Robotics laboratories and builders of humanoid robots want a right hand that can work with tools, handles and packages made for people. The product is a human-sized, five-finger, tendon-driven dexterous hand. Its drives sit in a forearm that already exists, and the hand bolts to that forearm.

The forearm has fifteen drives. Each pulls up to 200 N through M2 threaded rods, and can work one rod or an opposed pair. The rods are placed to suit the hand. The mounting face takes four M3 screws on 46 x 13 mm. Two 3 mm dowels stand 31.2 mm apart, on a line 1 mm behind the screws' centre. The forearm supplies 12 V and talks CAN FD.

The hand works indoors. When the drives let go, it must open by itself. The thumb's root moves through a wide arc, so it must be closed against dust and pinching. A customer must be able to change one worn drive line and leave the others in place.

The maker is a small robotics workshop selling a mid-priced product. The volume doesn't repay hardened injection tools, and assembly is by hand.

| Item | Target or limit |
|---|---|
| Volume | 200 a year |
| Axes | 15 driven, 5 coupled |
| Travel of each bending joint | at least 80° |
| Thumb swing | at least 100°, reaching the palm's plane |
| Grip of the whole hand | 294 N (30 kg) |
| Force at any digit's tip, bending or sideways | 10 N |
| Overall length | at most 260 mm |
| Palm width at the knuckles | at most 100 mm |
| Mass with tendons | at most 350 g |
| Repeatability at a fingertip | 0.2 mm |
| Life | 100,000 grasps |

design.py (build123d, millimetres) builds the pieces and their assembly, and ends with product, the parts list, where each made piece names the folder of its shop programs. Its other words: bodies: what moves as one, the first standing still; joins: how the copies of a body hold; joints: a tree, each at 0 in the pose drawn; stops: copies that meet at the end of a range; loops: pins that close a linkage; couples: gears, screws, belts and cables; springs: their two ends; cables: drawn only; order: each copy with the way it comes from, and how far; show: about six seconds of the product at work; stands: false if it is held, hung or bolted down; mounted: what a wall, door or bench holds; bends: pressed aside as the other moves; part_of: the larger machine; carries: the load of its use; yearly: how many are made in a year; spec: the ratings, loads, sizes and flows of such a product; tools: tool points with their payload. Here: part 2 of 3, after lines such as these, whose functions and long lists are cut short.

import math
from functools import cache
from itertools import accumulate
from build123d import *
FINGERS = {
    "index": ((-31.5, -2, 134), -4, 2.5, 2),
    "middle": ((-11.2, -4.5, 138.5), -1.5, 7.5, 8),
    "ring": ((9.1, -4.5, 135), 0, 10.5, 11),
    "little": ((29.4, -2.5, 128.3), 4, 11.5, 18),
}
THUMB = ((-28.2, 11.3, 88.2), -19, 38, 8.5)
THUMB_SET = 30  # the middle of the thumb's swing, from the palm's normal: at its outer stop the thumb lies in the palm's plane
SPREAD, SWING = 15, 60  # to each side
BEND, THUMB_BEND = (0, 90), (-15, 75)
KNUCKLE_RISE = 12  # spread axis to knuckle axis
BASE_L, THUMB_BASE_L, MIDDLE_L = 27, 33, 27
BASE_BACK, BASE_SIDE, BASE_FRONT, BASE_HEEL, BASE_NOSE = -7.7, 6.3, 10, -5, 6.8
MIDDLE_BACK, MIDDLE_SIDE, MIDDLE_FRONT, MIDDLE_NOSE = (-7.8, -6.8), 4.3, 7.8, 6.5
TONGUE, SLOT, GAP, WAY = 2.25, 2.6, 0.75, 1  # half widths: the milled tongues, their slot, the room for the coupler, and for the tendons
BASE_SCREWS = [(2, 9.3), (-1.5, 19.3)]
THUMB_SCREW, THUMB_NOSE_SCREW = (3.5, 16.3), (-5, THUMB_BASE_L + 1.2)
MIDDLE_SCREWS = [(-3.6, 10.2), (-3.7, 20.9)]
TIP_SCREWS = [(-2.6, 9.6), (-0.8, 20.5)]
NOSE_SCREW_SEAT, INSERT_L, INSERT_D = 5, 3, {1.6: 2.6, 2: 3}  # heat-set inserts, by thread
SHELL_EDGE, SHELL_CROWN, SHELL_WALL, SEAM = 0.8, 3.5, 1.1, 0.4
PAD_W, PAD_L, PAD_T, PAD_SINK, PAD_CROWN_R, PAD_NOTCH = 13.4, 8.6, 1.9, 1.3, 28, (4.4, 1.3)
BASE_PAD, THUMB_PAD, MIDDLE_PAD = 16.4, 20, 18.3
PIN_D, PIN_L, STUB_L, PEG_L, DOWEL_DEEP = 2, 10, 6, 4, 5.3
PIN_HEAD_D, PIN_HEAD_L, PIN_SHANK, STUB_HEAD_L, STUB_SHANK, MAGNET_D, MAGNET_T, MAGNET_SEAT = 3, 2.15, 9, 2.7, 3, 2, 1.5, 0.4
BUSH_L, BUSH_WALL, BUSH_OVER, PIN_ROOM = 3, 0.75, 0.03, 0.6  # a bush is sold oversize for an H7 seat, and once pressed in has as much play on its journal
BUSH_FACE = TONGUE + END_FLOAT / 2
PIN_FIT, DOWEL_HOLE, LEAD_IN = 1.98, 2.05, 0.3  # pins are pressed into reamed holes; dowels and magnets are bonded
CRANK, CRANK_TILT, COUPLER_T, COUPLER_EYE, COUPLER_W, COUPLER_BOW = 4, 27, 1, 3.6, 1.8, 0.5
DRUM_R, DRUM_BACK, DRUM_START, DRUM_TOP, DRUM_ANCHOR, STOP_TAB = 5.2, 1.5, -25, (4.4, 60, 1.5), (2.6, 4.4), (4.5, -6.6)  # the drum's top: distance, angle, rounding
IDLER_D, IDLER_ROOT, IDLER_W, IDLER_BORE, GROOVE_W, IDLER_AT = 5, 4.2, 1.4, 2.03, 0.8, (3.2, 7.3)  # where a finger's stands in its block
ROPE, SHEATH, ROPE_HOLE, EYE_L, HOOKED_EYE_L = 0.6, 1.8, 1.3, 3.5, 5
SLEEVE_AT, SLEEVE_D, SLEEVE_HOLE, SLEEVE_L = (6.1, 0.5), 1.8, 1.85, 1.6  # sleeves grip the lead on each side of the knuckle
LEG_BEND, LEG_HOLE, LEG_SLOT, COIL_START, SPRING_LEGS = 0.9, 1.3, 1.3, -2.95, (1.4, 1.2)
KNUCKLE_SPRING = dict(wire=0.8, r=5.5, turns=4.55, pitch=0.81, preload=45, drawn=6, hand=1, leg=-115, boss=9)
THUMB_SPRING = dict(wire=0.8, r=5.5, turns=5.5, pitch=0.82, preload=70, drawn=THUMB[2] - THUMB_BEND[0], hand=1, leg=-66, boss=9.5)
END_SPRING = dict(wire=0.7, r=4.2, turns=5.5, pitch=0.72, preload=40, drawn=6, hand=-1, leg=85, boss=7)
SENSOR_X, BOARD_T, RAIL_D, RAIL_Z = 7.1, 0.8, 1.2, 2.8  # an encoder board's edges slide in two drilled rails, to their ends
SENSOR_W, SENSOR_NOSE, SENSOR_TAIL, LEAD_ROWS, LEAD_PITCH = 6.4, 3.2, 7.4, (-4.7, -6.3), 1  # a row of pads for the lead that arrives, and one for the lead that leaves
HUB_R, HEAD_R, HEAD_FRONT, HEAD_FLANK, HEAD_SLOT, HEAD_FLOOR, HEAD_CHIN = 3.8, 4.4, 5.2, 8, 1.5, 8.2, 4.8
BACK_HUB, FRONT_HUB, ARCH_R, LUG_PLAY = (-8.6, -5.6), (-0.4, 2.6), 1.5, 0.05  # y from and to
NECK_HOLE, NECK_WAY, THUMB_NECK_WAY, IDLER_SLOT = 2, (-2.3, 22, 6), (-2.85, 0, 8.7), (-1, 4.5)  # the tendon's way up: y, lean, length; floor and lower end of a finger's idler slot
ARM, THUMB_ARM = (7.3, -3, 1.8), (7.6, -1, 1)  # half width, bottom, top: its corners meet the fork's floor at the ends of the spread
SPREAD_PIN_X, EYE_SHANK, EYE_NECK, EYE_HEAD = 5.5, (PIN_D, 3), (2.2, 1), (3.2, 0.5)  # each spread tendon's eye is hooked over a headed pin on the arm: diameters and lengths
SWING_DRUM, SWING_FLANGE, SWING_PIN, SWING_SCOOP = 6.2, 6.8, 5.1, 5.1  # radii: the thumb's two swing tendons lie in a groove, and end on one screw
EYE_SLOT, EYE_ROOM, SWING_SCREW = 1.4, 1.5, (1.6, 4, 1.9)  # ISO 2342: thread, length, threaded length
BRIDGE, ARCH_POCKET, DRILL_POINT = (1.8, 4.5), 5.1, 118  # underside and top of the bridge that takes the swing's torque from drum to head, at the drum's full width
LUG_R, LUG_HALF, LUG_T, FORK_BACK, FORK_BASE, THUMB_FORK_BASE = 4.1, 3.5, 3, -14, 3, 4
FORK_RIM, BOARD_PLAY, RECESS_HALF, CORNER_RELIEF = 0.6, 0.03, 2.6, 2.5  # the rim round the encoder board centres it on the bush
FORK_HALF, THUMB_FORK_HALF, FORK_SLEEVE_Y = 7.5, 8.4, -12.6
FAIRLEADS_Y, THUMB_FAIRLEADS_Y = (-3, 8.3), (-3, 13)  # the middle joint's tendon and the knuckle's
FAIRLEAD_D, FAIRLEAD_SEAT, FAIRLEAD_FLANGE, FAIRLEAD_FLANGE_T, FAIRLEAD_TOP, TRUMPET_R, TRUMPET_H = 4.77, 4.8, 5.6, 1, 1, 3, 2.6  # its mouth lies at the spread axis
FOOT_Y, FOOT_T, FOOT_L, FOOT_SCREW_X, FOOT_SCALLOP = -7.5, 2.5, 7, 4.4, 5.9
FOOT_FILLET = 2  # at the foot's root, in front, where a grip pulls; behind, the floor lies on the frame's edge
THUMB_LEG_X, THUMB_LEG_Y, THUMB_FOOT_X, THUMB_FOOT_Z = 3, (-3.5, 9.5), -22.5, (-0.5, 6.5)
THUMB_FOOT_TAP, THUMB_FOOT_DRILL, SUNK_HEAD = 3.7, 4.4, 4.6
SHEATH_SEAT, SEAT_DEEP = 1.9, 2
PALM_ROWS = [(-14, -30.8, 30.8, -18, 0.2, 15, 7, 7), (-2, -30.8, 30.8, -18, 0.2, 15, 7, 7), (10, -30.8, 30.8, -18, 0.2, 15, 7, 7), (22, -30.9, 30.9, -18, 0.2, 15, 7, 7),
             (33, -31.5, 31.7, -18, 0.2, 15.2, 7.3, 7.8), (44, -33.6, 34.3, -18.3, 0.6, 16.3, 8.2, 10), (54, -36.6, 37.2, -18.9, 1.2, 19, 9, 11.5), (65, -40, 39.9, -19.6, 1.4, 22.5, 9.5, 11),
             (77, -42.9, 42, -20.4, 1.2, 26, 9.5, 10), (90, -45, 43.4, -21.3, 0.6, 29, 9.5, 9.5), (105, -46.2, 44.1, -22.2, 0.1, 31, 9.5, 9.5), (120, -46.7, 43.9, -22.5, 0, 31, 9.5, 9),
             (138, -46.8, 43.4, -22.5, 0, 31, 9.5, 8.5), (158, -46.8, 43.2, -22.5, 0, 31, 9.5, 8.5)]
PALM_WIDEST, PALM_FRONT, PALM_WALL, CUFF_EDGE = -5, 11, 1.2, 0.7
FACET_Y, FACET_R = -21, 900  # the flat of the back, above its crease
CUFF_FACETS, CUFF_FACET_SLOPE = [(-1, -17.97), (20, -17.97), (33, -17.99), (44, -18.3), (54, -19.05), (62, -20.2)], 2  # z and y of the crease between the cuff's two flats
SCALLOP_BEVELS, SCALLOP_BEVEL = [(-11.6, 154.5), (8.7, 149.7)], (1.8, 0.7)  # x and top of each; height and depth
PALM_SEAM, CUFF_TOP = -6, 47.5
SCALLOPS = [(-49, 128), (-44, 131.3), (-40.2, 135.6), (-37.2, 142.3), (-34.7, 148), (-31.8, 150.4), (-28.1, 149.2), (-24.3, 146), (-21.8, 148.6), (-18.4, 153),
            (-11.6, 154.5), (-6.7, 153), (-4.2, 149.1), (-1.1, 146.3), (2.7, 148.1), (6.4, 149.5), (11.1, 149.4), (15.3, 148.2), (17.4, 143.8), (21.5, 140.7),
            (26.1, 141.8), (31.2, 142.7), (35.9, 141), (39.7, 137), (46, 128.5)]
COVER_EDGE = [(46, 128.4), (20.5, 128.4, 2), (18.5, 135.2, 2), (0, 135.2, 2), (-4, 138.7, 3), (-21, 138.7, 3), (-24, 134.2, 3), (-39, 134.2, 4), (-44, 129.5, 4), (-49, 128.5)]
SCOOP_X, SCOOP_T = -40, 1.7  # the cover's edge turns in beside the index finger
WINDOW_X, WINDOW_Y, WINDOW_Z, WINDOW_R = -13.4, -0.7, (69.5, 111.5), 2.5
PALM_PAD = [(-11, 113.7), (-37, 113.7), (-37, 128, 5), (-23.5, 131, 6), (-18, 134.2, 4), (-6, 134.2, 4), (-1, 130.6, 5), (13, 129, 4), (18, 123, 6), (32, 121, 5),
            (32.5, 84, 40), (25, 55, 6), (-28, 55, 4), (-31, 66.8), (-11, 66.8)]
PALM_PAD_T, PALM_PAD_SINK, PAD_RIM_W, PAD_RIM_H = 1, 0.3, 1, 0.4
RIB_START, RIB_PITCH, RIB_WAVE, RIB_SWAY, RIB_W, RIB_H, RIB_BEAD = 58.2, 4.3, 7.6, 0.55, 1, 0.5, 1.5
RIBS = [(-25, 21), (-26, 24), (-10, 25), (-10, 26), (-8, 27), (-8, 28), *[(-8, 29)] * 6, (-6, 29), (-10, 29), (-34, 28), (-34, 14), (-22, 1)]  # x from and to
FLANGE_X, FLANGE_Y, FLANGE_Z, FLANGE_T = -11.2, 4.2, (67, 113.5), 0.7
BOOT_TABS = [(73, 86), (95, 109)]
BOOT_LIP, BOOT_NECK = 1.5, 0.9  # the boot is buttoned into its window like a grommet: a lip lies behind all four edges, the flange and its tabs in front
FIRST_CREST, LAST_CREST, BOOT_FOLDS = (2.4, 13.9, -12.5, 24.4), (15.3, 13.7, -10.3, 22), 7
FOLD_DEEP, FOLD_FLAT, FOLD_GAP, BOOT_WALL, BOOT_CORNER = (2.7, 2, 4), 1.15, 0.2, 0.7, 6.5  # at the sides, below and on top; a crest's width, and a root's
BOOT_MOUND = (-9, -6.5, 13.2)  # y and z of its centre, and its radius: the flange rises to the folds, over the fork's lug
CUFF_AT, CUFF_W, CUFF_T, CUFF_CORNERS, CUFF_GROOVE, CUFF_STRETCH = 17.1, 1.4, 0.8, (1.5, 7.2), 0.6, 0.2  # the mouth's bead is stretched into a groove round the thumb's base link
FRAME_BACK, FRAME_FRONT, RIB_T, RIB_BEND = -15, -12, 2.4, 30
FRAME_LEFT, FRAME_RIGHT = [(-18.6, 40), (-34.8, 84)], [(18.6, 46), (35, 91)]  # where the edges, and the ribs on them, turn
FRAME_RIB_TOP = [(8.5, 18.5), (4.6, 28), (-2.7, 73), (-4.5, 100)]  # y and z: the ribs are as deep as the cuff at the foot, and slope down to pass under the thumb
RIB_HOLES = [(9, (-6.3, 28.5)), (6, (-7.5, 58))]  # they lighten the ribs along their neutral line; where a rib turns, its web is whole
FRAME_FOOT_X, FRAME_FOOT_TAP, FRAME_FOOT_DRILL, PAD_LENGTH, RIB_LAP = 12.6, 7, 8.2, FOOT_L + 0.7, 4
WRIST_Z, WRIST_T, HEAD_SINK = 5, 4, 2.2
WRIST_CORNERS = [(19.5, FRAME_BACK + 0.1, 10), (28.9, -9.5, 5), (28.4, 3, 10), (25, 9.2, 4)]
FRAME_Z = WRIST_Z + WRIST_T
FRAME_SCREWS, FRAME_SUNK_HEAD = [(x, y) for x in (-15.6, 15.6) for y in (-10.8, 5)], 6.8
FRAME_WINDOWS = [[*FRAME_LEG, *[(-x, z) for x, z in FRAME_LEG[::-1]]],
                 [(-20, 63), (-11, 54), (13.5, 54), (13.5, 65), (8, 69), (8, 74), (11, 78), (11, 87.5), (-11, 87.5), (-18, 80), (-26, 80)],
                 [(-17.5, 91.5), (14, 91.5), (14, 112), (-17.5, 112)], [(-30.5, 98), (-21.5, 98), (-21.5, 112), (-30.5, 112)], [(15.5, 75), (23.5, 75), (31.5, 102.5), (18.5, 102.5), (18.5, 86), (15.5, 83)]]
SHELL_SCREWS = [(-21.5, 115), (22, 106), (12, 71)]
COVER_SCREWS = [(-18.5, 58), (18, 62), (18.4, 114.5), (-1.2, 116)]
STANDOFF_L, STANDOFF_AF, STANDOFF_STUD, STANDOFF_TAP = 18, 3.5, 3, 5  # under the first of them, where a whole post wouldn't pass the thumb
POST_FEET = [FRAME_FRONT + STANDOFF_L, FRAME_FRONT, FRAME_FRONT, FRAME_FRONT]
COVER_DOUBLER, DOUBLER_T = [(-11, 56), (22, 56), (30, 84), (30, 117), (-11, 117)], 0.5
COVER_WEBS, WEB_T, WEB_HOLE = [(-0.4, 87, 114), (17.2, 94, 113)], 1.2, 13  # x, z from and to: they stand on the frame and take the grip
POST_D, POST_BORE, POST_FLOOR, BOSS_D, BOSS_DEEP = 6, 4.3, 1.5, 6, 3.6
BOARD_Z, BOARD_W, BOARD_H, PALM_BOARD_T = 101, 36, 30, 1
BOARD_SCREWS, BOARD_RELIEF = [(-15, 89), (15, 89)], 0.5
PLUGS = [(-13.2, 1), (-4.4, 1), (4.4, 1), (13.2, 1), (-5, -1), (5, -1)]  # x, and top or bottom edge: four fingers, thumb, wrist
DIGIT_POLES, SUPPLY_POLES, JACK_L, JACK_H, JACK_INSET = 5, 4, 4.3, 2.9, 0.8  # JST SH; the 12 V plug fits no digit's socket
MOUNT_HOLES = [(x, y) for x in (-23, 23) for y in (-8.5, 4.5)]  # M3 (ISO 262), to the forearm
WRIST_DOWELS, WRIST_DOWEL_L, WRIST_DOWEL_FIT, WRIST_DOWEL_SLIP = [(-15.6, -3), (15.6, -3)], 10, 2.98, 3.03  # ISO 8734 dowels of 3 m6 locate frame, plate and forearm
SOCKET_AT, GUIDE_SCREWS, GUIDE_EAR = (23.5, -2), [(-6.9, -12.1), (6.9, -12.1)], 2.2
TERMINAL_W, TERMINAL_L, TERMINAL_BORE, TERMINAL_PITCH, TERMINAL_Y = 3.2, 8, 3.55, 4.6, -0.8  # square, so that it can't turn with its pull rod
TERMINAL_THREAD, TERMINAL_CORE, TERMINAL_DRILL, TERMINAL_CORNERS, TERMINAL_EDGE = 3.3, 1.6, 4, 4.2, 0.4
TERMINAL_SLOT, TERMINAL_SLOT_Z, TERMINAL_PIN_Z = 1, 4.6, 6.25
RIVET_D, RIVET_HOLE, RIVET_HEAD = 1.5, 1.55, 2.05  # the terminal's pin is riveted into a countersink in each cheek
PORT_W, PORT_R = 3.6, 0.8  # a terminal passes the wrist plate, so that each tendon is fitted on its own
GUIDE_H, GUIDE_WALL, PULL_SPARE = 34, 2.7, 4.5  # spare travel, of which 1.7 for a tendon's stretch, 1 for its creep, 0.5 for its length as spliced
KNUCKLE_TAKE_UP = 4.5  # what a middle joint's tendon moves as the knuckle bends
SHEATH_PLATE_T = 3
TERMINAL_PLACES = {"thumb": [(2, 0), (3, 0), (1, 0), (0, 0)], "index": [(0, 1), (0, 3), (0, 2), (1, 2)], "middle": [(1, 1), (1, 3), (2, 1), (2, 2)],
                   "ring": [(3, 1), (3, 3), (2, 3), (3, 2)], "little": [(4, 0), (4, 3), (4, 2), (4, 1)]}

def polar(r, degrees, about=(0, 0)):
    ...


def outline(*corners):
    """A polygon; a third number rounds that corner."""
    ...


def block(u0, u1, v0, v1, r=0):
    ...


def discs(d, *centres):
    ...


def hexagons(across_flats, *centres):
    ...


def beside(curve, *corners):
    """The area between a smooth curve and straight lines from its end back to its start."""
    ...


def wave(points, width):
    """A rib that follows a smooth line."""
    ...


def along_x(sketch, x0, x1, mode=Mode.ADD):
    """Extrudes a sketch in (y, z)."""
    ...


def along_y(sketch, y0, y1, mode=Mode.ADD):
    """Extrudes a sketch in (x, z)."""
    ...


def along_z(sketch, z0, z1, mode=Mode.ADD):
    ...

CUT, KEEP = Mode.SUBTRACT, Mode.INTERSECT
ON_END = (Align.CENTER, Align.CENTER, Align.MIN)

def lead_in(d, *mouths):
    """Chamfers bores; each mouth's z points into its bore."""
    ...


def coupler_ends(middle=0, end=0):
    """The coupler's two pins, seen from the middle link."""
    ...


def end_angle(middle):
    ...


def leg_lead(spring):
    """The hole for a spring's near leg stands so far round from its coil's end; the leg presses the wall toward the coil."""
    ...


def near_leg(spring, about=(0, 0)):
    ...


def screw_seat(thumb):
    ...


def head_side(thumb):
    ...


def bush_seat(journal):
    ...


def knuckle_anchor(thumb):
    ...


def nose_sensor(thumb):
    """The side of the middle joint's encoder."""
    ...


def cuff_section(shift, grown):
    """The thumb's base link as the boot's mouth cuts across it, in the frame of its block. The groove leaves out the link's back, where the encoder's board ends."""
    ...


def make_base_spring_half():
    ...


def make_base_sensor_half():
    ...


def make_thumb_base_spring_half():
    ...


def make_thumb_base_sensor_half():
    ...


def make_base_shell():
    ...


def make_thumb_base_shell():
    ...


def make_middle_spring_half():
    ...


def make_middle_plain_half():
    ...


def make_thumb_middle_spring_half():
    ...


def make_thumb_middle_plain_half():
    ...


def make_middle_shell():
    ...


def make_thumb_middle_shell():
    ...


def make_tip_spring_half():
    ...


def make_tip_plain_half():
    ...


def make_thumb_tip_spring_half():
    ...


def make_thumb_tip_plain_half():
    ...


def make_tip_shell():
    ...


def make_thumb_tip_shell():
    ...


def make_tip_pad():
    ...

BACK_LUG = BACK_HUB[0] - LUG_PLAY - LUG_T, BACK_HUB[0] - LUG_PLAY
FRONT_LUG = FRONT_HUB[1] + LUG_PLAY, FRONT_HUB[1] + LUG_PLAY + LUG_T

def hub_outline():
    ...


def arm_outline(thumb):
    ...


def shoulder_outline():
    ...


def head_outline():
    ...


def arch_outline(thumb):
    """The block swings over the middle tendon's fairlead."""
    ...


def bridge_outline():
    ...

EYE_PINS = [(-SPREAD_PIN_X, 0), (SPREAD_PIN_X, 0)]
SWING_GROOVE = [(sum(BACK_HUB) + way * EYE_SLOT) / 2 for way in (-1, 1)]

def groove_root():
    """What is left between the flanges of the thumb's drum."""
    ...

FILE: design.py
def neck_way(thumb):
    """The mouth of the middle tendon's hole, and its length."""
    y, lean, length = THUMB_NECK_WAY if thumb else NECK_WAY
    return Pos(0, y, 0) * Rot(-lean, 0, 0), length


def head_slot(end):
    with BuildSketch() as slot:
        with Locations((0, end + KNUCKLE_RISE)):
            SlotOverall(2 * KNUCKLE_RISE, HEAD_SLOT, rotation=90)
    return slot.sketch


def knuckle_block(thumb):
    spring, head = THUMB_SPRING if thumb else KNUCKLE_SPRING, (0, KNUCKLE_RISE)
    mouth, length = neck_way(thumb)
    with BuildPart() as knuckle:
        along_y(hub_outline(), -HEAD_R, HEAD_FRONT)
        along_x(head_outline(), -9, 9, KEEP)
        along_y(arm_outline(thumb), FRONT_HUB[0] - ARCH_R, FRONT_HUB[1])
        if thumb:
            along_y(discs(2 * SWING_FLANGE, (0, 0)), *BACK_HUB)
            along_y(bridge_outline(), BACK_HUB[1], FRONT_HUB[1])
            along_y(block(-9, 9, -8, 8) - groove_root(), *SWING_GROOVE, CUT)
            along_y(discs(SWING_SCREW[0] + 0.05, (0, SWING_PIN)), BACK_HUB[0], SWING_GROOVE[0], CUT)
            along_y(discs(SWING_SCREW[0], (0, SWING_PIN)), SWING_GROOVE[1], mouth.position.Y, CUT)
            with Locations((0, THUMB_FAIRLEADS_Y[0], BRIDGE[0])):  # drilled over the fairlead's mouth
                Cylinder(ARCH_POCKET / 2, ARCH_R, align=(Align.CENTER, Align.CENTER, Align.MAX), mode=CUT)
                Cone(ARCH_POCKET / 2, 0, ARCH_POCKET / 2 / math.tan(math.radians(DRILL_POINT / 2)), align=ON_END, mode=CUT)
        else:
            along_y(discs(2 * HUB_R, (0, 0)) + shoulder_outline(), BACK_HUB[0], -HEAD_R)
            along_y(discs(PIN_FIT, *EYE_PINS), FRONT_HUB[0] - ARCH_R, FRONT_HUB[1], CUT)
            along_y(head_slot(IDLER_SLOT[1] - HEAD_SLOT / 2), IDLER_SLOT[0], 9, CUT)
            along_x(discs(PIN_FIT, IDLER_AT), -3, 3, CUT)
            lead_in(PIN_FIT, *[facing(HAND, (x, FRONT_HUB[1], z), -1) for x, z in EYE_PINS])
        along_x(arch_outline(thumb), -9, 9, CUT)
        along_y(head_slot(HEAD_FLOOR), -9, 9, CUT)
        with Locations(mouth):
            Cylinder(NECK_HOLE / 2, length, align=ON_END, mode=CUT)
        along_x(discs(PIN_FIT, head) + discs(LEG_HOLE, near_leg(spring, head)), -3, 3, CUT)
        along_y(discs(PIN_FIT, (0, 0)), BACK_HUB[0], FRONT_HUB[1], CUT)
        lead_in(PIN_FIT, crosswise(HAND, TONGUE, head, -1), facing(HAND, (0, BACK_HUB[0], 0), 1), facing(HAND, (0, FRONT_HUB[1], 0), -1))
    return knuckle.part


def make_knuckle_block():
    return knuckle_block(False)


def make_thumb_block():
    return knuckle_block(True)


def make_idler():
    """It holds the middle joint's tendon 1.3 to 3.3 in front of a finger's knuckle, where its pull helps the grip; the thumb's passes behind the knuckle."""
    with BuildPart() as idler:
        with BuildSketch(Plane.XZ):
            add(block(IDLER_BORE / 2, IDLER_D / 2, 0, IDLER_W) - block(IDLER_ROOT / 2, IDLER_D, (IDLER_W - GROOVE_W) / 2, (IDLER_W + GROOVE_W) / 2))
        revolve(axis=Axis.Z)
    return idler.part


def make_eye_pin():
    with BuildPart() as pin:
        along_z(discs(EYE_SHANK[0], (0, 0)), -EYE_SHANK[1], 0)
        chamfer(pin.edges().sort_by(Axis.Z)[0], 0.2)
        along_z(discs(EYE_NECK[0], (0, 0)), 0, EYE_NECK[1])
        along_z(discs(EYE_HEAD[0], (0, 0)), EYE_NECK[1], EYE_NECK[1] + EYE_HEAD[1])
    return pin.part


def magnet_pin(shank, head):
    with BuildPart() as pin:
        along_z(discs(PIN_D, (0, 0)), -shank, 0)
        along_z(discs(PIN_HEAD_D, (0, 0)), 0, head)
        chamfer(pin.edges().sort_by(Axis.Z)[0], 0.2)
        chamfer(pin.edges().sort_by(Axis.Z)[-1], 0.1)
        along_z(discs(DOWEL_HOLE, (0, 0)), head - MAGNET_SEAT, head, CUT)
    return pin.part


def make_knuckle_pin():
    return magnet_pin(PIN_SHANK, PIN_HEAD_L)


def make_encoder_stub():
    return magnet_pin(STUB_SHANK, STUB_HEAD_L)


def fork_levels(thumb):
    """The fork's floor, which the block's arm meets at the end of its turn, and its underside."""
    (half, low, _), turn = THUMB_ARM if thumb else ARM, math.radians(SWING if thumb else SPREAD)
    floor = round(low * math.cos(turn) - half * math.sin(turn), 2)
    return floor, round(floor - (THUMB_FORK_BASE if thumb else FORK_BASE), 2)


FORK_BOTTOM = fork_levels(False)[1]
FOOT_SCREW_Z = FORK_BOTTOM - FOOT_L / 2 - 0.3


def spread_lever(thumb):
    return SWING_DRUM + ROPE / 2 if thumb else SPREAD_PIN_X


def fork_ropes(thumb):
    """Where the tendons pass the floor: two in fairleads, and the pair that turns the block."""
    return [(0, y) for y in (THUMB_FAIRLEADS_Y if thumb else FAIRLEADS_Y)] + [(side * spread_lever(thumb), sum(SWING_GROOVE) / 2 if thumb else FRONT_HUB[1] + EYE_NECK[1] / 2) for side in (-1, 1)]


def floor_outline(thumb):
    half, nose = (THUMB_FORK_HALF, THUMB_FAIRLEADS_Y[1] + 4) if thumb else (FORK_HALF, FAIRLEADS_Y[1] + 3.3)
    tail = [(LUG_R, FORK_BACK - FORK_RIM), (LUG_R, -11, 4.2), (half, -9 if thumb else FOOT_Y)]
    front = FRONT_HUB[1] + (0.6 if thumb else 1.6)
    right, left = ([*tail, (half, y), (2.6, nose, 3)] for y in (THUMB_LEG_Y[1] if thumb else front, front))
    return outline(*right, *[(-x, *rest) for x, *rest in left[::-1]])


def lug_outline(floor):
    return discs(2 * LUG_R, (0, 0)) + block(-LUG_R, LUG_R, floor, 0)


def sensor_recess():
    return discs(2 * RECESS_HALF, (0, 0)) + block(-RECESS_HALF, RECESS_HALF, -14, 0)


def board_pocket():
    """The cutter runs out over its two corners."""
    half, nose = SENSOR_W / 2 + BOARD_PLAY, SENSOR_NOSE + BOARD_PLAY
    with BuildSketch() as pocket:
        add(block(-half, half, -14, nose))
        for side in (-1, 1):
            with Locations((side * half, nose)):
                SlotCenterToCenter(CORNER_RELIEF * math.sqrt(2), CORNER_RELIEF, rotation=side * 45)
    return pocket.sketch


def fork_sleeve(thumb):
    return FORK_SLEEVE_Y, fork_levels(thumb)[0] - 1.5


def fork(thumb):
    (floor, bottom), ropes = fork_levels(thumb), fork_ropes(thumb)
    with BuildPart() as part:
        along_z(floor_outline(thumb), bottom, floor)
        along_y(lug_outline(floor) & block(-LUG_HALF, LUG_HALF, floor, 9), *FRONT_LUG)
        along_y(lug_outline(floor), FORK_BACK - FORK_RIM, BACK_LUG[1])
        along_y(board_pocket(), FORK_BACK - FORK_RIM, FORK_BACK, CUT)
        along_y(sensor_recess(), FORK_BACK, BACK_LUG[0], CUT)
        for journal, lug, mouth, way in ((PIN_HEAD_D, BACK_LUG, BACK_LUG[0], 1), (PIN_D, FRONT_LUG, FRONT_LUG[1], -1)):
            along_y(discs(bush_seat(journal), (0, 0)), *lug, CUT)
            lead_in(bush_seat(journal), facing(HAND, (0, mouth, 0), way))
        along_z(discs(FAIRLEAD_SEAT, *ropes[:2]) + discs(ROPE_HOLE, *ropes[2:]), bottom, floor, CUT)
        along_z(discs(SHEATH_SEAT, *ropes[2:]), bottom, bottom + SEAT_DEEP, CUT)
        along_x(discs(SLEEVE_HOLE, fork_sleeve(thumb)), 0, LUG_R + 1, CUT)
    return part.part


def make_knuckle_fork():
    """The scallop in the foot lets a fairlead in."""
    sole, front = FORK_BOTTOM - FOOT_L, FOOT_Y + FOOT_T
    root = block(front, front + FOOT_FILLET, FORK_BOTTOM - FOOT_FILLET, FORK_BOTTOM) - discs(2 * FOOT_FILLET, (front + FOOT_FILLET, FORK_BOTTOM - FOOT_FILLET))
    with BuildPart() as part:
        add(fork(False))
        along_x(block(FOOT_Y, front, sole, FORK_BOTTOM) + root, -FORK_HALF, FORK_HALF)
        along_z(discs(FOOT_SCALLOP, (0, FAIRLEADS_Y[0])), sole, FORK_BOTTOM, CUT)
        along_y(discs(2.2, (-FOOT_SCREW_X, FOOT_SCREW_Z), (FOOT_SCREW_X, FOOT_SCREW_Z)), FOOT_Y, FOOT_Y + FOOT_T, CUT)
    return part.part


THUMB_ROOT = Pos(THUMB[0]) * Rot(0, 0, THUMB_SET) * Rot(-90, 0, 0) * Rot(0, 0, 180)
THUMB_FEET = [(THUMB_FOOT_X, THUMB[0][2] + z) for z in THUMB_FOOT_Z]


def thumb_sole(x):
    """Where the thumb fork's leg stands on the frame."""
    return (FRAME_FRONT - THUMB[0][1] + x * math.sin(math.radians(THUMB_SET))) / math.cos(math.radians(THUMB_SET))


def make_thumb_fork():
    inner, outer, bottom = THUMB_LEG_X, THUMB_FORK_HALF, fork_levels(True)[1]
    with BuildPart() as part:
        add(fork(True))
        along_y(outline((inner, bottom), (inner, thumb_sole(inner)), (outer, thumb_sole(outer)), (outer, bottom)), *THUMB_LEG_Y)
        for d, depth in ((2, THUMB_FOOT_TAP), (1.6, THUMB_FOOT_DRILL)):
            extrude(THUMB_ROOT.inverse() * (Plane.XZ.offset(-FRAME_FRONT) * discs(d, *THUMB_FEET)), -depth, mode=CUT)
    return part.part


def fairlead_length(thumb):
    return round(FAIRLEAD_TOP - fork_levels(thumb)[1], 1)


def fairlead(thumb):
    """The sheath thrusts its flange against the fork, and the tendon leaves over a polished trumpet of ten cord diameters."""
    length = fairlead_length(thumb)
    with BuildPart() as part:
        with BuildSketch(Plane.XZ):
            add(block(ROPE_HOLE / 2, FAIRLEAD_D / 2, 0, length - TRUMPET_H) + block(ROPE_HOLE / 2, FAIRLEAD_FLANGE / 2, -FAIRLEAD_FLANGE_T, 0))
            add(discs(2 * TRUMPET_R, (ROPE_HOLE / 2 + TRUMPET_R, length - TRUMPET_H)) & block(0, FAIRLEAD_D / 2, length - TRUMPET_H, length))
            add(block(0, SHEATH_SEAT / 2, -FAIRLEAD_FLANGE_T, SEAT_DEEP - FAIRLEAD_FLANGE_T), mode=CUT)
        revolve(axis=Axis.Z)
    return part.part


def make_fairlead():
    return fairlead(False)


def make_thumb_fairlead():
    return fairlead(True)


# ---------------------------------------------------------------- small parts

def spring_wire(spring):
    """The wire's line: near leg along the axis, coil, far leg outward."""
    coil = Edge.make_helix(spring["pitch"], spring["turns"] * spring["pitch"], spring["r"], lefthand=spring["hand"] < 0)
    outward = Vector((coil @ 1).X, (coil @ 1).Y, 0).normalized()
    axial = (coil % 0).cross(Vector(spring["hand"], 0, 0))
    legs = []
    for point, heading, leg, length in ((coil @ 0, -(coil % 0), axial, SPRING_LEGS[0]), (coil @ 1, coil % 1, outward, SPRING_LEGS[1])):
        knee = point + (heading + leg) * LEG_BEND
        legs += [Edge.make_tangent_arc(point, heading, knee), Edge.make_line(knee, knee + leg * length)]
    return Wire([coil, *legs])


def torsion_spring(spring):
    path = spring_wire(spring)
    with BuildPart() as part:
        with BuildSketch(Plane(path @ 0, z_dir=path % 0)):
            Circle(spring["wire"] / 2)
        sweep(path=path)
    return part.part


def make_knuckle_spring():
    return torsion_spring(KNUCKLE_SPRING)


def make_thumb_spring():
    return torsion_spring(THUMB_SPRING)


def make_end_spring():
    return torsion_spring(END_SPRING)


def make_terminal():
    """A clevis, riveted to its tendon's eye: the two are fitted and renewed as one."""
    with BuildPart() as terminal:
        Cylinder(TERMINAL_CORNERS / 2, TERMINAL_L, align=ON_END)
        chamfer(terminal.edges().filter_by(GeomType.CIRCLE), TERMINAL_EDGE)
        Box(TERMINAL_W, TERMINAL_W, TERMINAL_L, align=ON_END, mode=KEEP)
        Cylinder(1, TERMINAL_THREAD, align=ON_END, mode=CUT)  # M2 for the drive's pull rod
        Cylinder(TERMINAL_CORE / 2, TERMINAL_DRILL, align=ON_END, mode=CUT)
        along_y(block(-TERMINAL_SLOT / 2, TERMINAL_SLOT / 2, TERMINAL_SLOT_Z, TERMINAL_L), -TERMINAL_W, TERMINAL_W, CUT)
        along_x(discs(RIVET_HOLE, (0, TERMINAL_PIN_Z)), -TERMINAL_W, TERMINAL_W, CUT)
        with Locations([crosswise(HAND, side * TERMINAL_W / 2, (0, TERMINAL_PIN_Z), -side) for side in (-1, 1)]):
            Cone(RIVET_HEAD / 2, RIVET_HOLE / 2, (RIVET_HEAD - RIVET_HOLE) / 2, align=ON_END, mode=CUT)
    return terminal.part


def make_terminal_pin():
    with BuildPart() as pin:
        Cylinder(RIVET_D / 2, TERMINAL_W)
        with Locations(Pos(0, 0, -TERMINAL_W / 2), Location((0, 0, TERMINAL_W / 2), (180, 0, 0))):
            Cone(RIVET_HEAD / 2, RIVET_D / 2, (RIVET_HEAD - RIVET_D) / 2, align=ON_END)
    return pin.part


def bush(journal, length=BUSH_L):
    return sleeve(bush_seat(journal) + BUSH_OVER, journal + BUSH_OVER, length)


def make_swing_screw():
    d, length, _ = SWING_SCREW
    with BuildPart() as screw:
        add(sleeve(d, 0, length))
        along_y(block(-0.15, 0.15, 0, 0.6), -d, d, CUT)
    return screw.part


def sleeve(d, bore, length):
    with BuildPart() as part:
        Cylinder(d / 2, length, align=ON_END)
        chamfer(part.edges().filter_by(GeomType.CIRCLE), min(0.1 * d, 0.2))
        if bore:
            Cylinder(bore / 2, length, align=ON_END, mode=CUT)
    return part.part


def cap_screw(d, length):
    head, key = {1.6: (3, 1.5), 2: (3.8, 1.5)}[d]
    with BuildPart() as screw:
        Cylinder(head / 2, d, align=ON_END)
        chamfer(screw.edges().sort_by(Axis.Z)[-1], d / 10)
        along_z(discs(d, (0, 0)), -length, 0)
        along_z(hexagons(key, (0, 0)), 0.45 * d, d, CUT)
    return screw.part


def sunk_screw(d, length):
    head, key = 1.12 * d, {2: 1.3, 3: 2}[d]
    with BuildPart() as screw:
        along_z(discs(d, (0, 0)), -length, 0)
        Cone(d / 2, head, head - d / 2, align=(Align.CENTER, Align.CENTER, Align.MAX))
        along_z(hexagons(key, (0, 0)), -0.45 * d, 0, CUT)
    return screw.part


def make_nut():
    with BuildPart() as nut:
        along_z(hexagons(3.2, (0, 0)), 0, 1.3)
        along_z(discs(1.6, (0, 0)), 0, 1.3, CUT)
    return nut.part


def make_standoff():
    with BuildPart() as standoff:
        along_z(hexagons(STANDOFF_AF, (0, 0)), 0, STANDOFF_L)
        along_z(discs(2, (0, 0)), -STANDOFF_STUD, 0)
        along_z(discs(2, (0, 0)), STANDOFF_L - STANDOFF_TAP, STANDOFF_L, CUT)
    return standoff.part


def heat_set_insert(d):
    with BuildPart() as insert:
        along_z(discs(INSERT_D[d], (0, 0)) - discs(d, (0, 0)), -INSERT_L, 0)
    return insert.part


def make_encoder_board():
    with BuildPart() as board:
        along_z(block(-SENSOR_W / 2, SENSOR_W / 2, -SENSOR_TAIL, SENSOR_NOSE), 0, BOARD_T)
    return board.part


def make_palm_board():
    with BuildPart() as board:
        along_z(block(-BOARD_W / 2, BOARD_W / 2, -BOARD_H / 2, BOARD_H / 2), 0, PALM_BOARD_T)
        along_z(discs(2.2, *[(x, z - BOARD_Z) for x, z in BOARD_SCREWS]), 0, PALM_BOARD_T, CUT)
    return board.part


def board_socket(poles):
    half = poles / 2 + 0.5
    with BuildPart() as socket:
        along_z(block(-half - 0.5, half + 0.5, -JACK_L, 0), 0, JACK_H)
        along_z(block(-half, half, -3, 0), 0.5, JACK_H - 0.5, CUT)
    return socket.part


def lead_plug(poles):
    half = poles / 2 + 0.5
    with BuildPart() as plug:
        along_z(block(-half - 0.02, half + 0.02, -3, 0), 0.5, JACK_H - 0.5)  # it holds by friction
        along_z(block(-half - 0.5, half + 0.5, 0, 2), 0.1, JACK_H - 0.1)
    return plug.part


def make_wrist_socket():
    with BuildPart() as socket:
        along_z(discs(5, (0, 0)), -WRIST_T - 4, 0)
        along_z(hexagons(6, (0, 0)), 0, 2)
        along_z(discs(4.5, (0, 0)), 2, 6)
        along_z(discs(3.8, (0, 0)), -WRIST_T - 4, -WRIST_T, CUT)
        along_z(discs(0.5, *[polar(1, a) for a in (45, 135, 225, 315)]), -WRIST_T - 3, -WRIST_T)
    return socket.part


# ---------------------------------------------------------------- palm skin

def palm_section(z, left, right, back, scoop, ridge, left_corner, right_corner, inset):
    middle, half, depth = (left + right) / 2, (right - left) / 2 - inset, PALM_WIDEST - back - inset
    front = PALM_FRONT - inset
    ridge *= half / (half + inset)
    shoulder = (ridge + 3.5) / half
    top = (1 - shoulder**3) ** (1 / 3)
    # the back, from its middle out: the crown, the ridge's flank, the shoulder
    rim = [(ridge * f, depth * (1 - (ridge * f / half) ** 3) ** (1 / 3) - scoop * sink) for f, sink in ((0, 0), (0.4, 0), (0.7, 0), (0.88, 0), (1, 0.1))]
    rim += [(ridge + 1.75, depth * (1 - ((ridge + 1.75) / half) ** 3) ** (1 / 3) - 0.6 * scoop), (ridge + 3.5, depth * top - scoop)]
    for f, sink in ((0.95, 1), (0.85, 0.9), (0.68, 0.6), (0.45, 0.3), (0.22, 0.1), (0, 0)):
        rim.append((half * (1 - (top * f) ** 3) ** (1 / 3), depth * top * f - scoop * sink))
    rim = [(-x, y) for x, y in rim[:0:-1]] + rim
    steps = [0, *accumulate((3, 3, 3, 3, 2.5, 2, 1.75, 1.75, 2.6, 4, 6, 8, 8, 6, 4, 2.6, 1.75, 1.75, 2, 2.5, 3, 3, 3, 3))]
    edges = [Edge.make_spline([(middle + x, PALM_WIDEST - y, z) for x, y in rim], [Vector(0, -1, 0), Vector(0, 1, 0)], parameters=steps, scale=False)]
    for side, corner in ((-1, left_corner - 0.8 * inset), (1, right_corner - 0.8 * inset)):
        bend = ((0, PALM_WIDEST), (0, 0), (corner - 5 + 0.5 * inset, front - 2), (corner - 2.5, front), (corner, front))
        edges.append(Edge.make_bezier(*[(middle + side * (half - x), y, z) for x, y in bend]))
    edges.append(Edge.make_line(edges[1] @ 1, edges[2] @ 1))
    return Wire(edges)

@cache
def palm_skin(inset=0):
    with BuildPart() as skin:
        add(Solid.make_loft([palm_section(*row, inset) for row in PALM_ROWS]))
        along_z(discs(2 * (FACET_R - inset), (0, FACET_Y + FACET_R)), -inset, 157 + inset / 2, KEEP)
        if not inset:
            fillet(skin.faces().sort_by(Axis.Z)[0].edges(), CUFF_EDGE)
    return skin.part


def palm_wall(wall):
    return palm_skin() - palm_skin(wall)


def make_back_shell():
    with BuildPart() as shell:
        add(palm_wall(SHELL_WALL))
        along_x(outline((PALM_SEAM, CUFF_TOP), (20, CUFF_TOP), (20, 165), (PALM_SEAM, 165)), -60, 60, CUT)
        along_y(beside(SCALLOPS, (46, 165), (-49, 165)), -30, 0, CUT)
        loft([Pos(0, y, z) * outline(polar(25, CUFF_FACET_SLOPE), (0, 0), polar(25, 180 - CUFF_FACET_SLOPE), (-25, -5), (25, -5)) for z, y in CUFF_FACETS], mode=CUT)
        high, deep = SCALLOP_BEVEL
        for x, top in SCALLOP_BEVELS:
            along_x(Pos(FACET_Y, top - high) * outline((-deep, -high), (2 * deep, 2 * high), (-deep, 2 * high)), x - 10, x + 10, CUT)
        bosses = along_y(discs(BOSS_D, *SHELL_SCREWS), -25, FRAME_BACK, Mode.PRIVATE)
        ledge = along_z(block(-40, 40, -25, FRAME_BACK + 1.2), 0.5, WRIST_Z, Mode.PRIVATE)  # the wrist plate seats on it
        add((bosses + ledge) & palm_skin(PALM_WALL / 2))
        along_y(discs(INSERT_D[2], *SHELL_SCREWS), FRAME_BACK - BOSS_DEEP, FRAME_BACK, CUT)
    return shell.part


def window_outline(grown=0):
    return block(WINDOW_Y - grown, 20, WINDOW_Z[0] - grown, WINDOW_Z[1] + grown, WINDOW_R + grown)


def make_palm_cover():
    with BuildPart() as cover:
        add(palm_wall(PALM_WALL))
        above = outline(*COVER_EDGE, (-49, 165), (46, 165))
        add(along_y(Pos(0, -SCOOP_T) * above & block(-60, SCOOP_X, 0, 150), -10, 20, Mode.PRIVATE) & palm_skin(PALM_WALL / 2))
        along_x(block(PALM_SEAM + 0.2, 20, CUFF_TOP + 0.2, 165), -60, 60, KEEP)
        along_y(above, -10, 20, CUT)
        along_x(window_outline(), -60, WINDOW_X, CUT)
        for at, foot in zip(COVER_SCREWS, POST_FEET):
            along_y(discs(POST_D, at), foot, PALM_FRONT - PALM_WALL / 2)
        along_y(outline(*COVER_DOUBLER), PALM_FRONT - PALM_WALL - DOUBLER_T, PALM_FRONT - PALM_WALL / 2)
        for x, *span in COVER_WEBS:
            along_x(block(FRAME_FRONT, PALM_FRONT - PALM_WALL / 2, *span) - discs(WEB_HOLE, (FRAME_FRONT + 0.75 * WEB_HOLE, sum(span) / 2)), x - WEB_T / 2, x + WEB_T / 2)
        along_y(outline(*PALM_PAD), PALM_FRONT - PALM_PAD_SINK, 20, CUT)
        for at, foot in zip(COVER_SCREWS, POST_FEET):
            along_y(discs(POST_BORE, at), foot + POST_FLOOR, 20, CUT)
            along_y(discs(2.2, at), foot, 20, CUT)
    return cover.part


def make_palm_pad():
    top = PALM_FRONT - PALM_PAD_SINK + PALM_PAD_T
    ribs = []
    for row, (start, end) in enumerate(RIBS):
        z = RIB_START + row * RIB_PITCH
        steps = range(math.ceil(start / RIB_WAVE * 4), math.floor(end / RIB_WAVE * 4) + 1)
        line = [(k * RIB_WAVE / 4, z + RIB_SWAY * math.sin(k * math.pi / 2)) for k in steps]
        ribs.append(wave(line, RIB_W) + discs(RIB_BEAD, line[0], line[-1]))
    with BuildPart() as pad:
        along_y(outline(*PALM_PAD), top - PALM_PAD_T, top)
        along_y(Sketch() + ribs, top, top + RIB_H)
        rim = outline(*PALM_PAD) - offset(outline(*PALM_PAD), -PAD_RIM_W, mode=Mode.PRIVATE)
        along_y(rim - block(-40, 0, FLANGE_Z[0] - 1.5, FLANGE_Z[1] + 1.5), top, top + PAD_RIM_H)
    return pad.part


BOOT_AT = THUMB_ROOT * Rot(0, THUMB[1], 0)


def fold_section(folds, shift, inset):
    """Whole numbers of folds are crests, and halves are roots."""
    out, half, low, high = (first + (last - first) * folds / (BOOT_FOLDS - 1) for first, last in zip(FIRST_CREST, LAST_CREST))
    side, below, top = (inset + deep * (folds % 1 > 0) for deep in FOLD_DEEP)
    return BOOT_AT * Pos(0, 0, out + shift) * block(side - half, half - side, low + below, high - top, BOOT_CORNER - side)


@cache
def bellows(inside=False):
    """Outside, the crests are wide and the roots narrow; inside it is the other way round."""
    inset, widths = BOOT_WALL * inside, (FOLD_GAP, FOLD_FLAT) if inside else (FOLD_FLAT, FOLD_GAP)
    sections = [fold_section(n / 2, way * widths[n % 2] / 2, inset) for n in range(-1, 2 * BOOT_FOLDS - 1) for way in (-1, 1)]
    sections[0] = fold_section(-0.5, -7 - inset, inset)  # the skirt runs on into the flange
    bead = -CUFF_GROOVE - CUFF_STRETCH
    mouth = [(-CUFF_W / 2 - 0.2, CUFF_T - BOOT_WALL), (0.1 - CUFF_W / 2, bead), (CUFF_W, bead)] if inside else [(0.4 - CUFF_W / 2, CUFF_T), (CUFF_W / 2, CUFF_T)]
    y, z, r = BOOT_MOUND
    with BuildPart() as folds:
        loft(sections + [BOOT_AT * cuff_section(*row) for row in mouth], ruled=True)
        with Locations(BOOT_AT * Location((0, y, z), (0, 90, 0))):
            Sphere(r - inset)
    return folds.part


def flange_outline(edge, tab_edge, span, inset=0):
    """The flange, or the neck under it, seen from the thumb's side."""
    tabs = [block(tab_edge + inset, 10, low + inset, high - inset, 1.2 - inset) for low, high in BOOT_TABS]
    return block(edge + inset, 40, span[0] + inset, span[1] - inset, WINDOW_R - inset) + tabs


def make_thumb_boot():
    outside, wall = palm_skin(), palm_skin(PALM_WALL)
    flange = along_x(flange_outline(FLANGE_Y, WINDOW_Y - BOOT_LIP, FLANGE_Z), -60, FLANGE_X) & palm_skin(-FLANGE_T)
    neck = along_x(flange_outline(FLANGE_Y, WINDOW_Y, WINDOW_Z), -60, WINDOW_X) & outside
    lip = along_x(window_outline(BOOT_LIP), -60, WINDOW_X + BOOT_LIP) & wall
    room = along_x(flange_outline(FLANGE_Y, WINDOW_Y, WINDOW_Z, BOOT_NECK), -60, WINDOW_X - BOOT_NECK)
    with BuildPart() as boot:
        add([flange, bellows()])
        add(outside, mode=CUT)
        add([neck - room, lip - room])
        add(palm_skin(PALM_WALL + FLANGE_T), mode=CUT)
        add(bellows(True) & (room + along_y(block(-60, 0, *WINDOW_Z), PALM_FRONT + FLANGE_T, 50, Mode.PRIVATE)), mode=CUT)
    return boot.part


# ---------------------------------------------------------------- palm frame, wrist plate, tendon guide

FOOT_SCREWS = [(x + dx, y + FOOT_Y, z + FOOT_SCREW_Z) for (x, y, z), *_ in FINGERS.values() for dx in (-FOOT_SCREW_X, FOOT_SCREW_X)]


def frame_edges():
    """The left and the right edge, from the wrist up to the outer fingers' pads."""
    (i, _, zi), *_, (l, _, zl) = [root for root, *_ in FINGERS.values()]
    under = FORK_BOTTOM - PAD_LENGTH
    left = [(FRAME_LEFT[0][0], FRAME_Z), *FRAME_LEFT, (i - 7, zi + under - RIB_LAP - 2), (i - 7, zi + under)]
    return left, [(FRAME_RIGHT[0][0], FRAME_Z), *FRAME_RIGHT, (l + 7, zl + under)]


def eased(edge):
    """An edge with its two turns rounded."""
    return [edge[0], *[(*turn, RIB_BEND) for turn in edge[1:3]], *edge[3:]]


def frame_outline():
    (i, _, zi), (m, _, zm), (r, _, zr), (l, _, zl) = [(x, y, z + FORK_BOTTOM) for (x, y, z), *_ in FINGERS.values()]
    left, right = map(eased, frame_edges())
    return outline(*right, (l + 7, zl), (l - 11, zl, 3), (r + 8, zr), (m + 9, zr, 2), (m + 9, zm), (m - 9, zm), (m - 9, zi, 2), (i - 7, zi), *left[::-1])


def window_outlines():
    return [outline(*[(*corner, 3) for corner in window]) for window in FRAME_WINDOWS]


def finger_pads():
    """The outer fingers stand forward of the inner two, on pads that lap the ribs' ends: outline and height."""
    return [(block(x - 7, x + 7, z + FORK_BOTTOM - PAD_LENGTH - RIB_LAP, z + FORK_BOTTOM) & frame_outline(), y + FOOT_Y) for (x, y, z), *_ in FINGERS.values() if y + FOOT_Y > FRAME_FRONT]


def frame_ribs():
    """They carry the fingers' load down to two feet, which stand across the whole depth of the wrist plate."""
    ribs, foot_top = [], FRAME_RIB_TOP[0][1]
    for side, edge in zip((-1, 1), frame_edges()):
        inner = eased([(x - side * RIB_T, z) for x, z in edge])[1:]
        foot = [(edge[0][0] - side * RIB_T, foot_top + 3, 3), (side * FRAME_FOOT_X, foot_top), (side * FRAME_FOOT_X, FRAME_Z)]
        ribs.append(outline(*eased(edge), *inner[::-1], *foot))
    return Sketch() + ribs


def rib_profile():
    (high, _), *_, (low, _) = FRAME_RIB_TOP
    return outline((FRAME_BACK, 0), (high, 0), *FRAME_RIB_TOP, (low, 140), (FRAME_BACK, 140))


def board_relief():
    """The palm board bears on the frame only at its screws and along its top edge."""
    side, low, high = BOARD_W / 2 + 0.5, BOARD_Z - BOARD_H / 2 - 0.5, BOARD_Z + BOARD_H / 2 - 1
    return outline((-12, low, 2), (12, low, 2), (12, low + 6.5, 2), (side, low + 6.5, 2), (side, high, 2), (-side, high, 2), (-side, low + 6.5, 2), (-12, low + 6.5, 2))


def make_palm_frame():
    with BuildPart() as frame:
        along_y(frame_outline() - window_outlines(), FRAME_BACK, FRAME_FRONT)
        along_y(frame_ribs(), FRAME_FRONT, FRAME_RIB_TOP[0][0])
        along_x(rib_profile(), -50, 50, KEEP)
        along_x(Sketch() + [discs(*hole) for hole in RIB_HOLES], -50, 50, CUT)
        for pad, top in finger_pads():
            along_y(pad, FRAME_FRONT, top)
        along_y(board_relief(), FRAME_BACK, FRAME_BACK + BOARD_RELIEF, CUT)
        along_y(discs(2, *[(x, z) for x, _, z in FOOT_SCREWS], *COVER_SCREWS, *BOARD_SCREWS), FRAME_BACK, 0, CUT)
        along_y(discs(2.2, *SHELL_SCREWS, *THUMB_FEET), FRAME_BACK, 0, CUT)
        with Locations([Location((x, FRAME_BACK, z), (-90, 0, 0)) for x, z in THUMB_FEET]):
            Cone(SUNK_HEAD / 2, 1, SUNK_HEAD / 2 - 1, align=ON_END, mode=CUT)
        for d, depth in ((3, FRAME_FOOT_TAP), (2.5, FRAME_FOOT_DRILL)):
            along_z(discs(d, *FRAME_SCREWS), FRAME_Z, FRAME_Z + depth, CUT)
        along_z(discs(WRIST_DOWEL_SLIP, *WRIST_DOWELS), FRAME_Z, FRAME_Z + WRIST_T, CUT)
        lead_in(WRIST_DOWEL_SLIP, *[Pos(*at, FRAME_Z) for at in WRIST_DOWELS])
    return frame.part


def wrist_outline():
    return outline(*WRIST_CORNERS, *[(-x, y, r) for x, y, r in WRIST_CORNERS[::-1]])


def knuckle_rope(thumb, angle):
    """The length of the knuckle's tendon, which runs straight from its fairlead to its anchor."""
    y, z = knuckle_anchor(thumb)
    anchor = polar(math.hypot(y, z), math.degrees(math.atan2(z, y)) - angle, (0, KNUCKLE_RISE))
    return math.dist(anchor, (fork_ropes(thumb)[1][1], 0))


def tendons():
    """Each tendon: digit, its name, the joint that it works, its place in the cuff, mm that it rises for a degree, and the joint's angle and range."""
    for digit, (_, spread, knuckle, middle) in {"thumb": THUMB, **FINGERS}.items():
        thumb = digit == "thumb"
        bend, turn = (THUMB_BEND, SWING) if thumb else (BEND, SPREAD)
        side, drum = "swing" if thumb else "spread", math.radians(spread_lever(thumb))
        rows = [("middle", "middle", -math.radians(DRUM_R + ROPE / 2), middle, BEND),
                ("knuckle", "knuckle", (knuckle_rope(thumb, bend[1]) - knuckle_rope(thumb, bend[0])) / (bend[1] - bend[0]), knuckle, bend),
                (side + " back", side, drum, spread, (-turn, turn)), (side, side, -drum, spread, (-turn, turn))]
        for (column, row), (name, joint, rate, angle, span) in zip(TERMINAL_PLACES[digit], rows):
            yield digit, f"{digit} {name} tendon", f"{digit} {joint}", ((column - 2) * TERMINAL_PITCH, TERMINAL_Y + (row - 1.5) * TERMINAL_PITCH), rate, angle, span


TENDONS = list(tendons())
TERMINALS = sorted(t[3] for t in TENDONS)


def terminal_lift(joint, rate, angle, span):
    return PULL_SPARE + KNUCKLE_TAKE_UP * joint.endswith("middle") + rate * angle - min(rate * end for end in span)


def square_ways(width, r, z0, z1):
    """One for each terminal, with a lead-in below."""
    def section(z, wider=0):
        half = width / 2 + wider
        return Plane.XY.offset(z) * block(-half, half, -half, half, r and r + wider)

    way = loft([section(z0, LEAD_IN), section(z0 + LEAD_IN), section(z1)], ruled=True, mode=Mode.PRIVATE)
    return [Pos(at) * way for at in TERMINALS]


def make_wrist_plate():
    with BuildPart() as plate:
        along_z(wrist_outline(), WRIST_Z, FRAME_Z)
        add(square_ways(PORT_W, PORT_R, WRIST_Z, FRAME_Z), mode=CUT)
        for d, holes in ((3, MOUNT_HOLES), (WRIST_DOWEL_FIT, WRIST_DOWELS), (5, [SOCKET_AT]), (3.2, FRAME_SCREWS), (2.2, GUIDE_SCREWS)):
            along_z(discs(d, *holes), WRIST_Z, FRAME_Z, CUT)
        along_z(discs(4.1, *GUIDE_SCREWS), WRIST_Z, WRIST_Z + HEAD_SINK, CUT)
        with Locations([(*at, WRIST_Z) for at in FRAME_SCREWS]):
            Cone(FRAME_SUNK_HEAD / 2, 1, FRAME_SUNK_HEAD / 2 - 1, align=ON_END, mode=CUT)
    return plate.part


GUIDE_TOP = FRAME_Z + GUIDE_H
SHEATH_TOP = GUIDE_TOP + SHEATH_PLATE_T


def guide_outline():
    side, back, front = TERMINALS[-1][0] + GUIDE_WALL, TERMINALS[0][1] - GUIDE_WALL, TERMINALS[-1][1] + GUIDE_WALL
    x, y = GUIDE_SCREWS[1]
    right = [(x - 1.4 * GUIDE_EAR, back, 1.6), (x - GUIDE_EAR / 2, y - GUIDE_EAR, 1.5), (x + GUIDE_EAR / 2, y - GUIDE_EAR, 1.5), (side, back, 1.5), (side, front, 1.5)]
    return outline(*right, *[(-u, v, r) for u, v, r in right[::-1]])


def make_tendon_guide():
    with BuildPart() as guide:
        along_z(guide_outline() - discs(2.4, *GUIDE_SCREWS), FRAME_Z, GUIDE_TOP)
        add(square_ways(TERMINAL_BORE, 0, FRAME_Z, GUIDE_TOP), mode=CUT)
    return guide.part


def make_sheath_plate():
    """The sheaths thrust against it as hard as their tendons pull."""
    with BuildPart() as plate:
        along_z(guide_outline() - discs(ROPE_HOLE, *TERMINALS) - discs(2, *GUIDE_SCREWS), GUIDE_TOP, SHEATH_TOP)
        along_z(discs(SHEATH_SEAT, *TERMINALS), SHEATH_TOP - SEAT_DEEP, SHEATH_TOP, CUT)
        lead_in(ROPE_HOLE, *[Pos(*at, GUIDE_TOP) for at in TERMINALS])
    return plate.part


# ---------------------------------------------------------------- where things stand

class Digit:
    """The frames of one digit's bodies, as the hand stands."""

    def __init__(self, name, root, spread, knuckle, middle):
        self.name, self.thumb = name, name == "thumb"
        self.length = THUMB_BASE_L if self.thumb else BASE_L
        self.angles = spread, knuckle, middle, end_angle(middle)
        self.root = THUMB_ROOT if self.thumb else Pos(root)
        self.block = self.root * Rot(0, spread, 0)
        self.head = self.block * Pos(0, 0, KNUCKLE_RISE)
        self.base = self.head * Rot(-knuckle, 0, 0)
        self.middle = self.base * Pos(0, 0, self.length) * Rot(-middle, 0, 0)
        self.tip = self.middle * Pos(0, 0, MIDDLE_L) * Rot(-self.angles[3], 0, 0)
        (y0, z0), (y1, z1) = coupler_ends(middle, self.angles[3])
        self.coupler = self.middle * Location(Plane((-COUPLER_T / 2, y0, z0), x_dir=(0, y1 - y0, z1 - z0), z_dir=(1, 0, 0)))
        self.heads, self.seat = head_side(self.thumb), screw_seat(self.thumb)
        self.sensor, self.anchor = nose_sensor(self.thumb), knuckle_anchor(self.thumb)
        self.floor, self.bottom = fork_levels(self.thumb)
        self.ropes, self.spring = fork_ropes(self.thumb), THUMB_SPRING if self.thumb else KNUCKLE_SPRING
        self.turn, self.bend = (SWING, THUMB_BEND) if self.thumb else (SPREAD, BEND)
        self.sideways = name + (" swing" if self.thumb else " spread")


DIGITS = [Digit(name, *pose) for name, pose in {**FINGERS, "thumb": THUMB}.items()]
FOUR, THE_THUMB = DIGITS[:4], DIGITS[4]
HAND = Location()


def crosswise(frame, x, at=(0, 0), way=1, turn=0):
    """A place in a digit whose own z lies along x."""
    return frame * Location(Plane((x, *at), x_dir=(0, *polar(1, turn)), z_dir=(way, 0, 0)))


def facing(frame, point, way):
    """A place whose own z lies along y."""
    return frame * Location(Plane(point, x_dir=(1, 0, 0), z_dir=(0, way, 0)))


def link_screws(d):
    base = [THUMB_SCREW] if d.thumb else BASE_SCREWS
    return [(link, at) for link, screws in ((d.base, base), (d.middle, MIDDLE_SCREWS), (d.tip, TIP_SCREWS)) for at in screws]


def screw_at(d, link, at):
    return crosswise(link, d.heads * d.seat, at, d.heads)


def knuckle_spring_at(d):
    slack = (d.spring["drawn"] - d.angles[1] + d.bend[0]) / 2
    return crosswise(d.head, COIL_START, way=-1, turn=d.spring["leg"] - leg_lead(d.spring) + slack)


def end_spring_at(d):
    return crosswise(d.tip, COIL_START, way=-1, turn=END_SPRING["leg"] - leg_lead(END_SPRING) + (d.angles[3] - END_SPRING["drawn"]) / 2)


def bushes_at(d):
    sides = [(d.base, d.length, -d.sensor), (d.middle, MIDDLE_L, -1), (d.middle, MIDDLE_L, 1)]
    return [crosswise(link, side * BUSH_FACE, (0, z), side) for link, z, side in sides] + [facing(d.root, (0, FRONT_LUG[0], 0), 1)]


def sensor_bushes_at(d):
    return [facing(d.root, (0, BACK_LUG[1], 0), -1), crosswise(d.base, BUSH_FACE), crosswise(d.base, d.sensor * BUSH_FACE, (0, d.length), d.sensor)]


def stub_at(d):
    return facing(d.block, (0, BACK_HUB[0], 0), -1)


def knuckle_pins_at(d):
    return [crosswise(d.head, TONGUE), crosswise(d.middle, d.sensor * TONGUE, way=d.sensor)]


def idler_at(d, x):
    return crosswise(d.block, x, (0, KNUCKLE_RISE) if d.thumb else IDLER_AT)


def eye_pins_at(d):
    return [facing(d.block, (x, FRONT_HUB[1], z), 1) for x, z in EYE_PINS]


def fairleads_at(d):
    return [d.root * Pos(*at, d.bottom) for at in d.ropes[:2]]


def sleeves_at(d):
    return [d.base * Pos(*SLEEVE_AT, BASE_HEEL), crosswise(d.root, LUG_R - SLEEVE_L, fork_sleeve(d.thumb))]


def magnets_at(d):
    return [stub_at(d) * Pos(0, 0, STUB_HEAD_L - MAGNET_SEAT)] + [pin * Pos(0, 0, PIN_HEAD_L - MAGNET_SEAT) for pin in knuckle_pins_at(d)]


def encoders_at(d):
    sides = [d.base * Location(Plane((side * (SENSOR_X + BOARD_T), 0, z), x_dir=(0, 0, side), z_dir=(-side, 0, 0))) for z, side in ((0, 1), (d.length, d.sensor))]
    return [d.root * Location(Plane((0, FORK_BACK - BOARD_T, 0), x_dir=(-1, 0, 0), z_dir=(0, 1, 0))), *sides]


def pads_at(d):
    return [d.base * Pos(0, BASE_FRONT - PAD_SINK, THUMB_PAD if d.thumb else BASE_PAD), d.middle * Pos(0, MIDDLE_FRONT - PAD_SINK, MIDDLE_PAD)]


def terminal_at(tendon):
    _, _, joint, at, rate, angle, span = tendon
    return Pos(*at, FRAME_Z + terminal_lift(joint, rate, angle, span))


BOARD_AT = facing(HAND, (0, FRAME_BACK, BOARD_Z), -1)
PLUGS_AT = [BOARD_AT * Pos(x, edge * (BOARD_H / 2 - JACK_INSET), PALM_BOARD_T) * Rot(0, 0, 90 - 90 * edge) for x, edge in PLUGS]

if __name__ == "__main__":
    def copies(piece, places):
        return [place * piece for place in places]

    def every(places):
        return [place for d in DIGITS for place in places(d)]

    thumb_screws = [screw_at(THE_THUMB, *screw) for screw in link_screws(THE_THUMB)]
    assembly = Compound(children=[
        HAND * make_palm_frame(),  # Palm frame-1
        HAND * make_wrist_plate(),  # Wrist plate-1
        HAND * make_tendon_guide(),  # Tendon guide-1
        HAND * make_sheath_plate(),  # Sheath plate-1
        HAND * make_back_shell(),  # Back shell-1
        HAND * make_palm_cover(),  # Palm cover-1
        HAND * make_palm_pad(),  # Palm pad-1
        HAND * make_thumb_boot(),  # Thumb boot-1
        *copies(make_knuckle_fork(), [d.root for d in FOUR]),  # Knuckle fork
        THUMB_ROOT * make_thumb_fork(),  # Thumb fork-1
        *copies(make_knuckle_block(), [d.block for d in FOUR]),  # Knuckle block
        THE_THUMB.block * make_thumb_block(),  # Thumb block-1
        *copies(make_fairlead(), [place for d in FOUR for place in fairleads_at(d)]),  # Fairlead
        *copies(make_thumb_fairlead(), fairleads_at(THE_THUMB)),  # Thumb fairlead
        *copies(make_idler(), [idler_at(d, -IDLER_W / 2) for d in DIGITS]),  # Idler
        *copies(make_base_spring_half(), [d.base for d in FOUR]),  # Base spring half
        THE_THUMB.base * make_thumb_base_spring_half(),  # Thumb base spring half-1
        *copies(make_base_sensor_half(), [d.base for d in FOUR]),  # Base sensor half
        THE_THUMB.base * make_thumb_base_sensor_half(),  # Thumb base sensor half-1
        *copies(make_base_shell(), [d.base for d in FOUR]),  # Base shell
        THE_THUMB.base * make_thumb_base_shell(),  # Thumb base shell-1
        *copies(make_middle_spring_half(), [d.middle for d in FOUR]),  # Middle spring half
        THE_THUMB.middle * make_thumb_middle_spring_half(),  # Thumb middle spring half-1
        *copies(make_middle_plain_half(), [d.middle for d in FOUR]),  # Middle plain half
        THE_THUMB.middle * make_thumb_middle_plain_half(),  # Thumb middle plain half-1
        *copies(make_middle_shell(), [d.middle for d in FOUR]),  # Middle shell
        THE_THUMB.middle * make_thumb_middle_shell(),  # Thumb middle shell-1
        *copies(make_tip_spring_half(), [d.tip for d in FOUR]),  # Tip spring half
        THE_THUMB.tip * make_thumb_tip_spring_half(),  # Thumb tip spring half-1
        *copies(make_tip_plain_half(), [d.tip for d in FOUR]),  # Tip plain half
        THE_THUMB.tip * make_thumb_tip_plain_half(),  # Thumb tip plain half-1
        *copies(make_tip_shell(), [d.tip for d in FOUR]),  # Tip shell
        THE_THUMB.tip * make_thumb_tip_shell(),  # Thumb tip shell-1
        *copies(make_tip_pad(), [d.tip for d in FOUR]),  # Tip pad
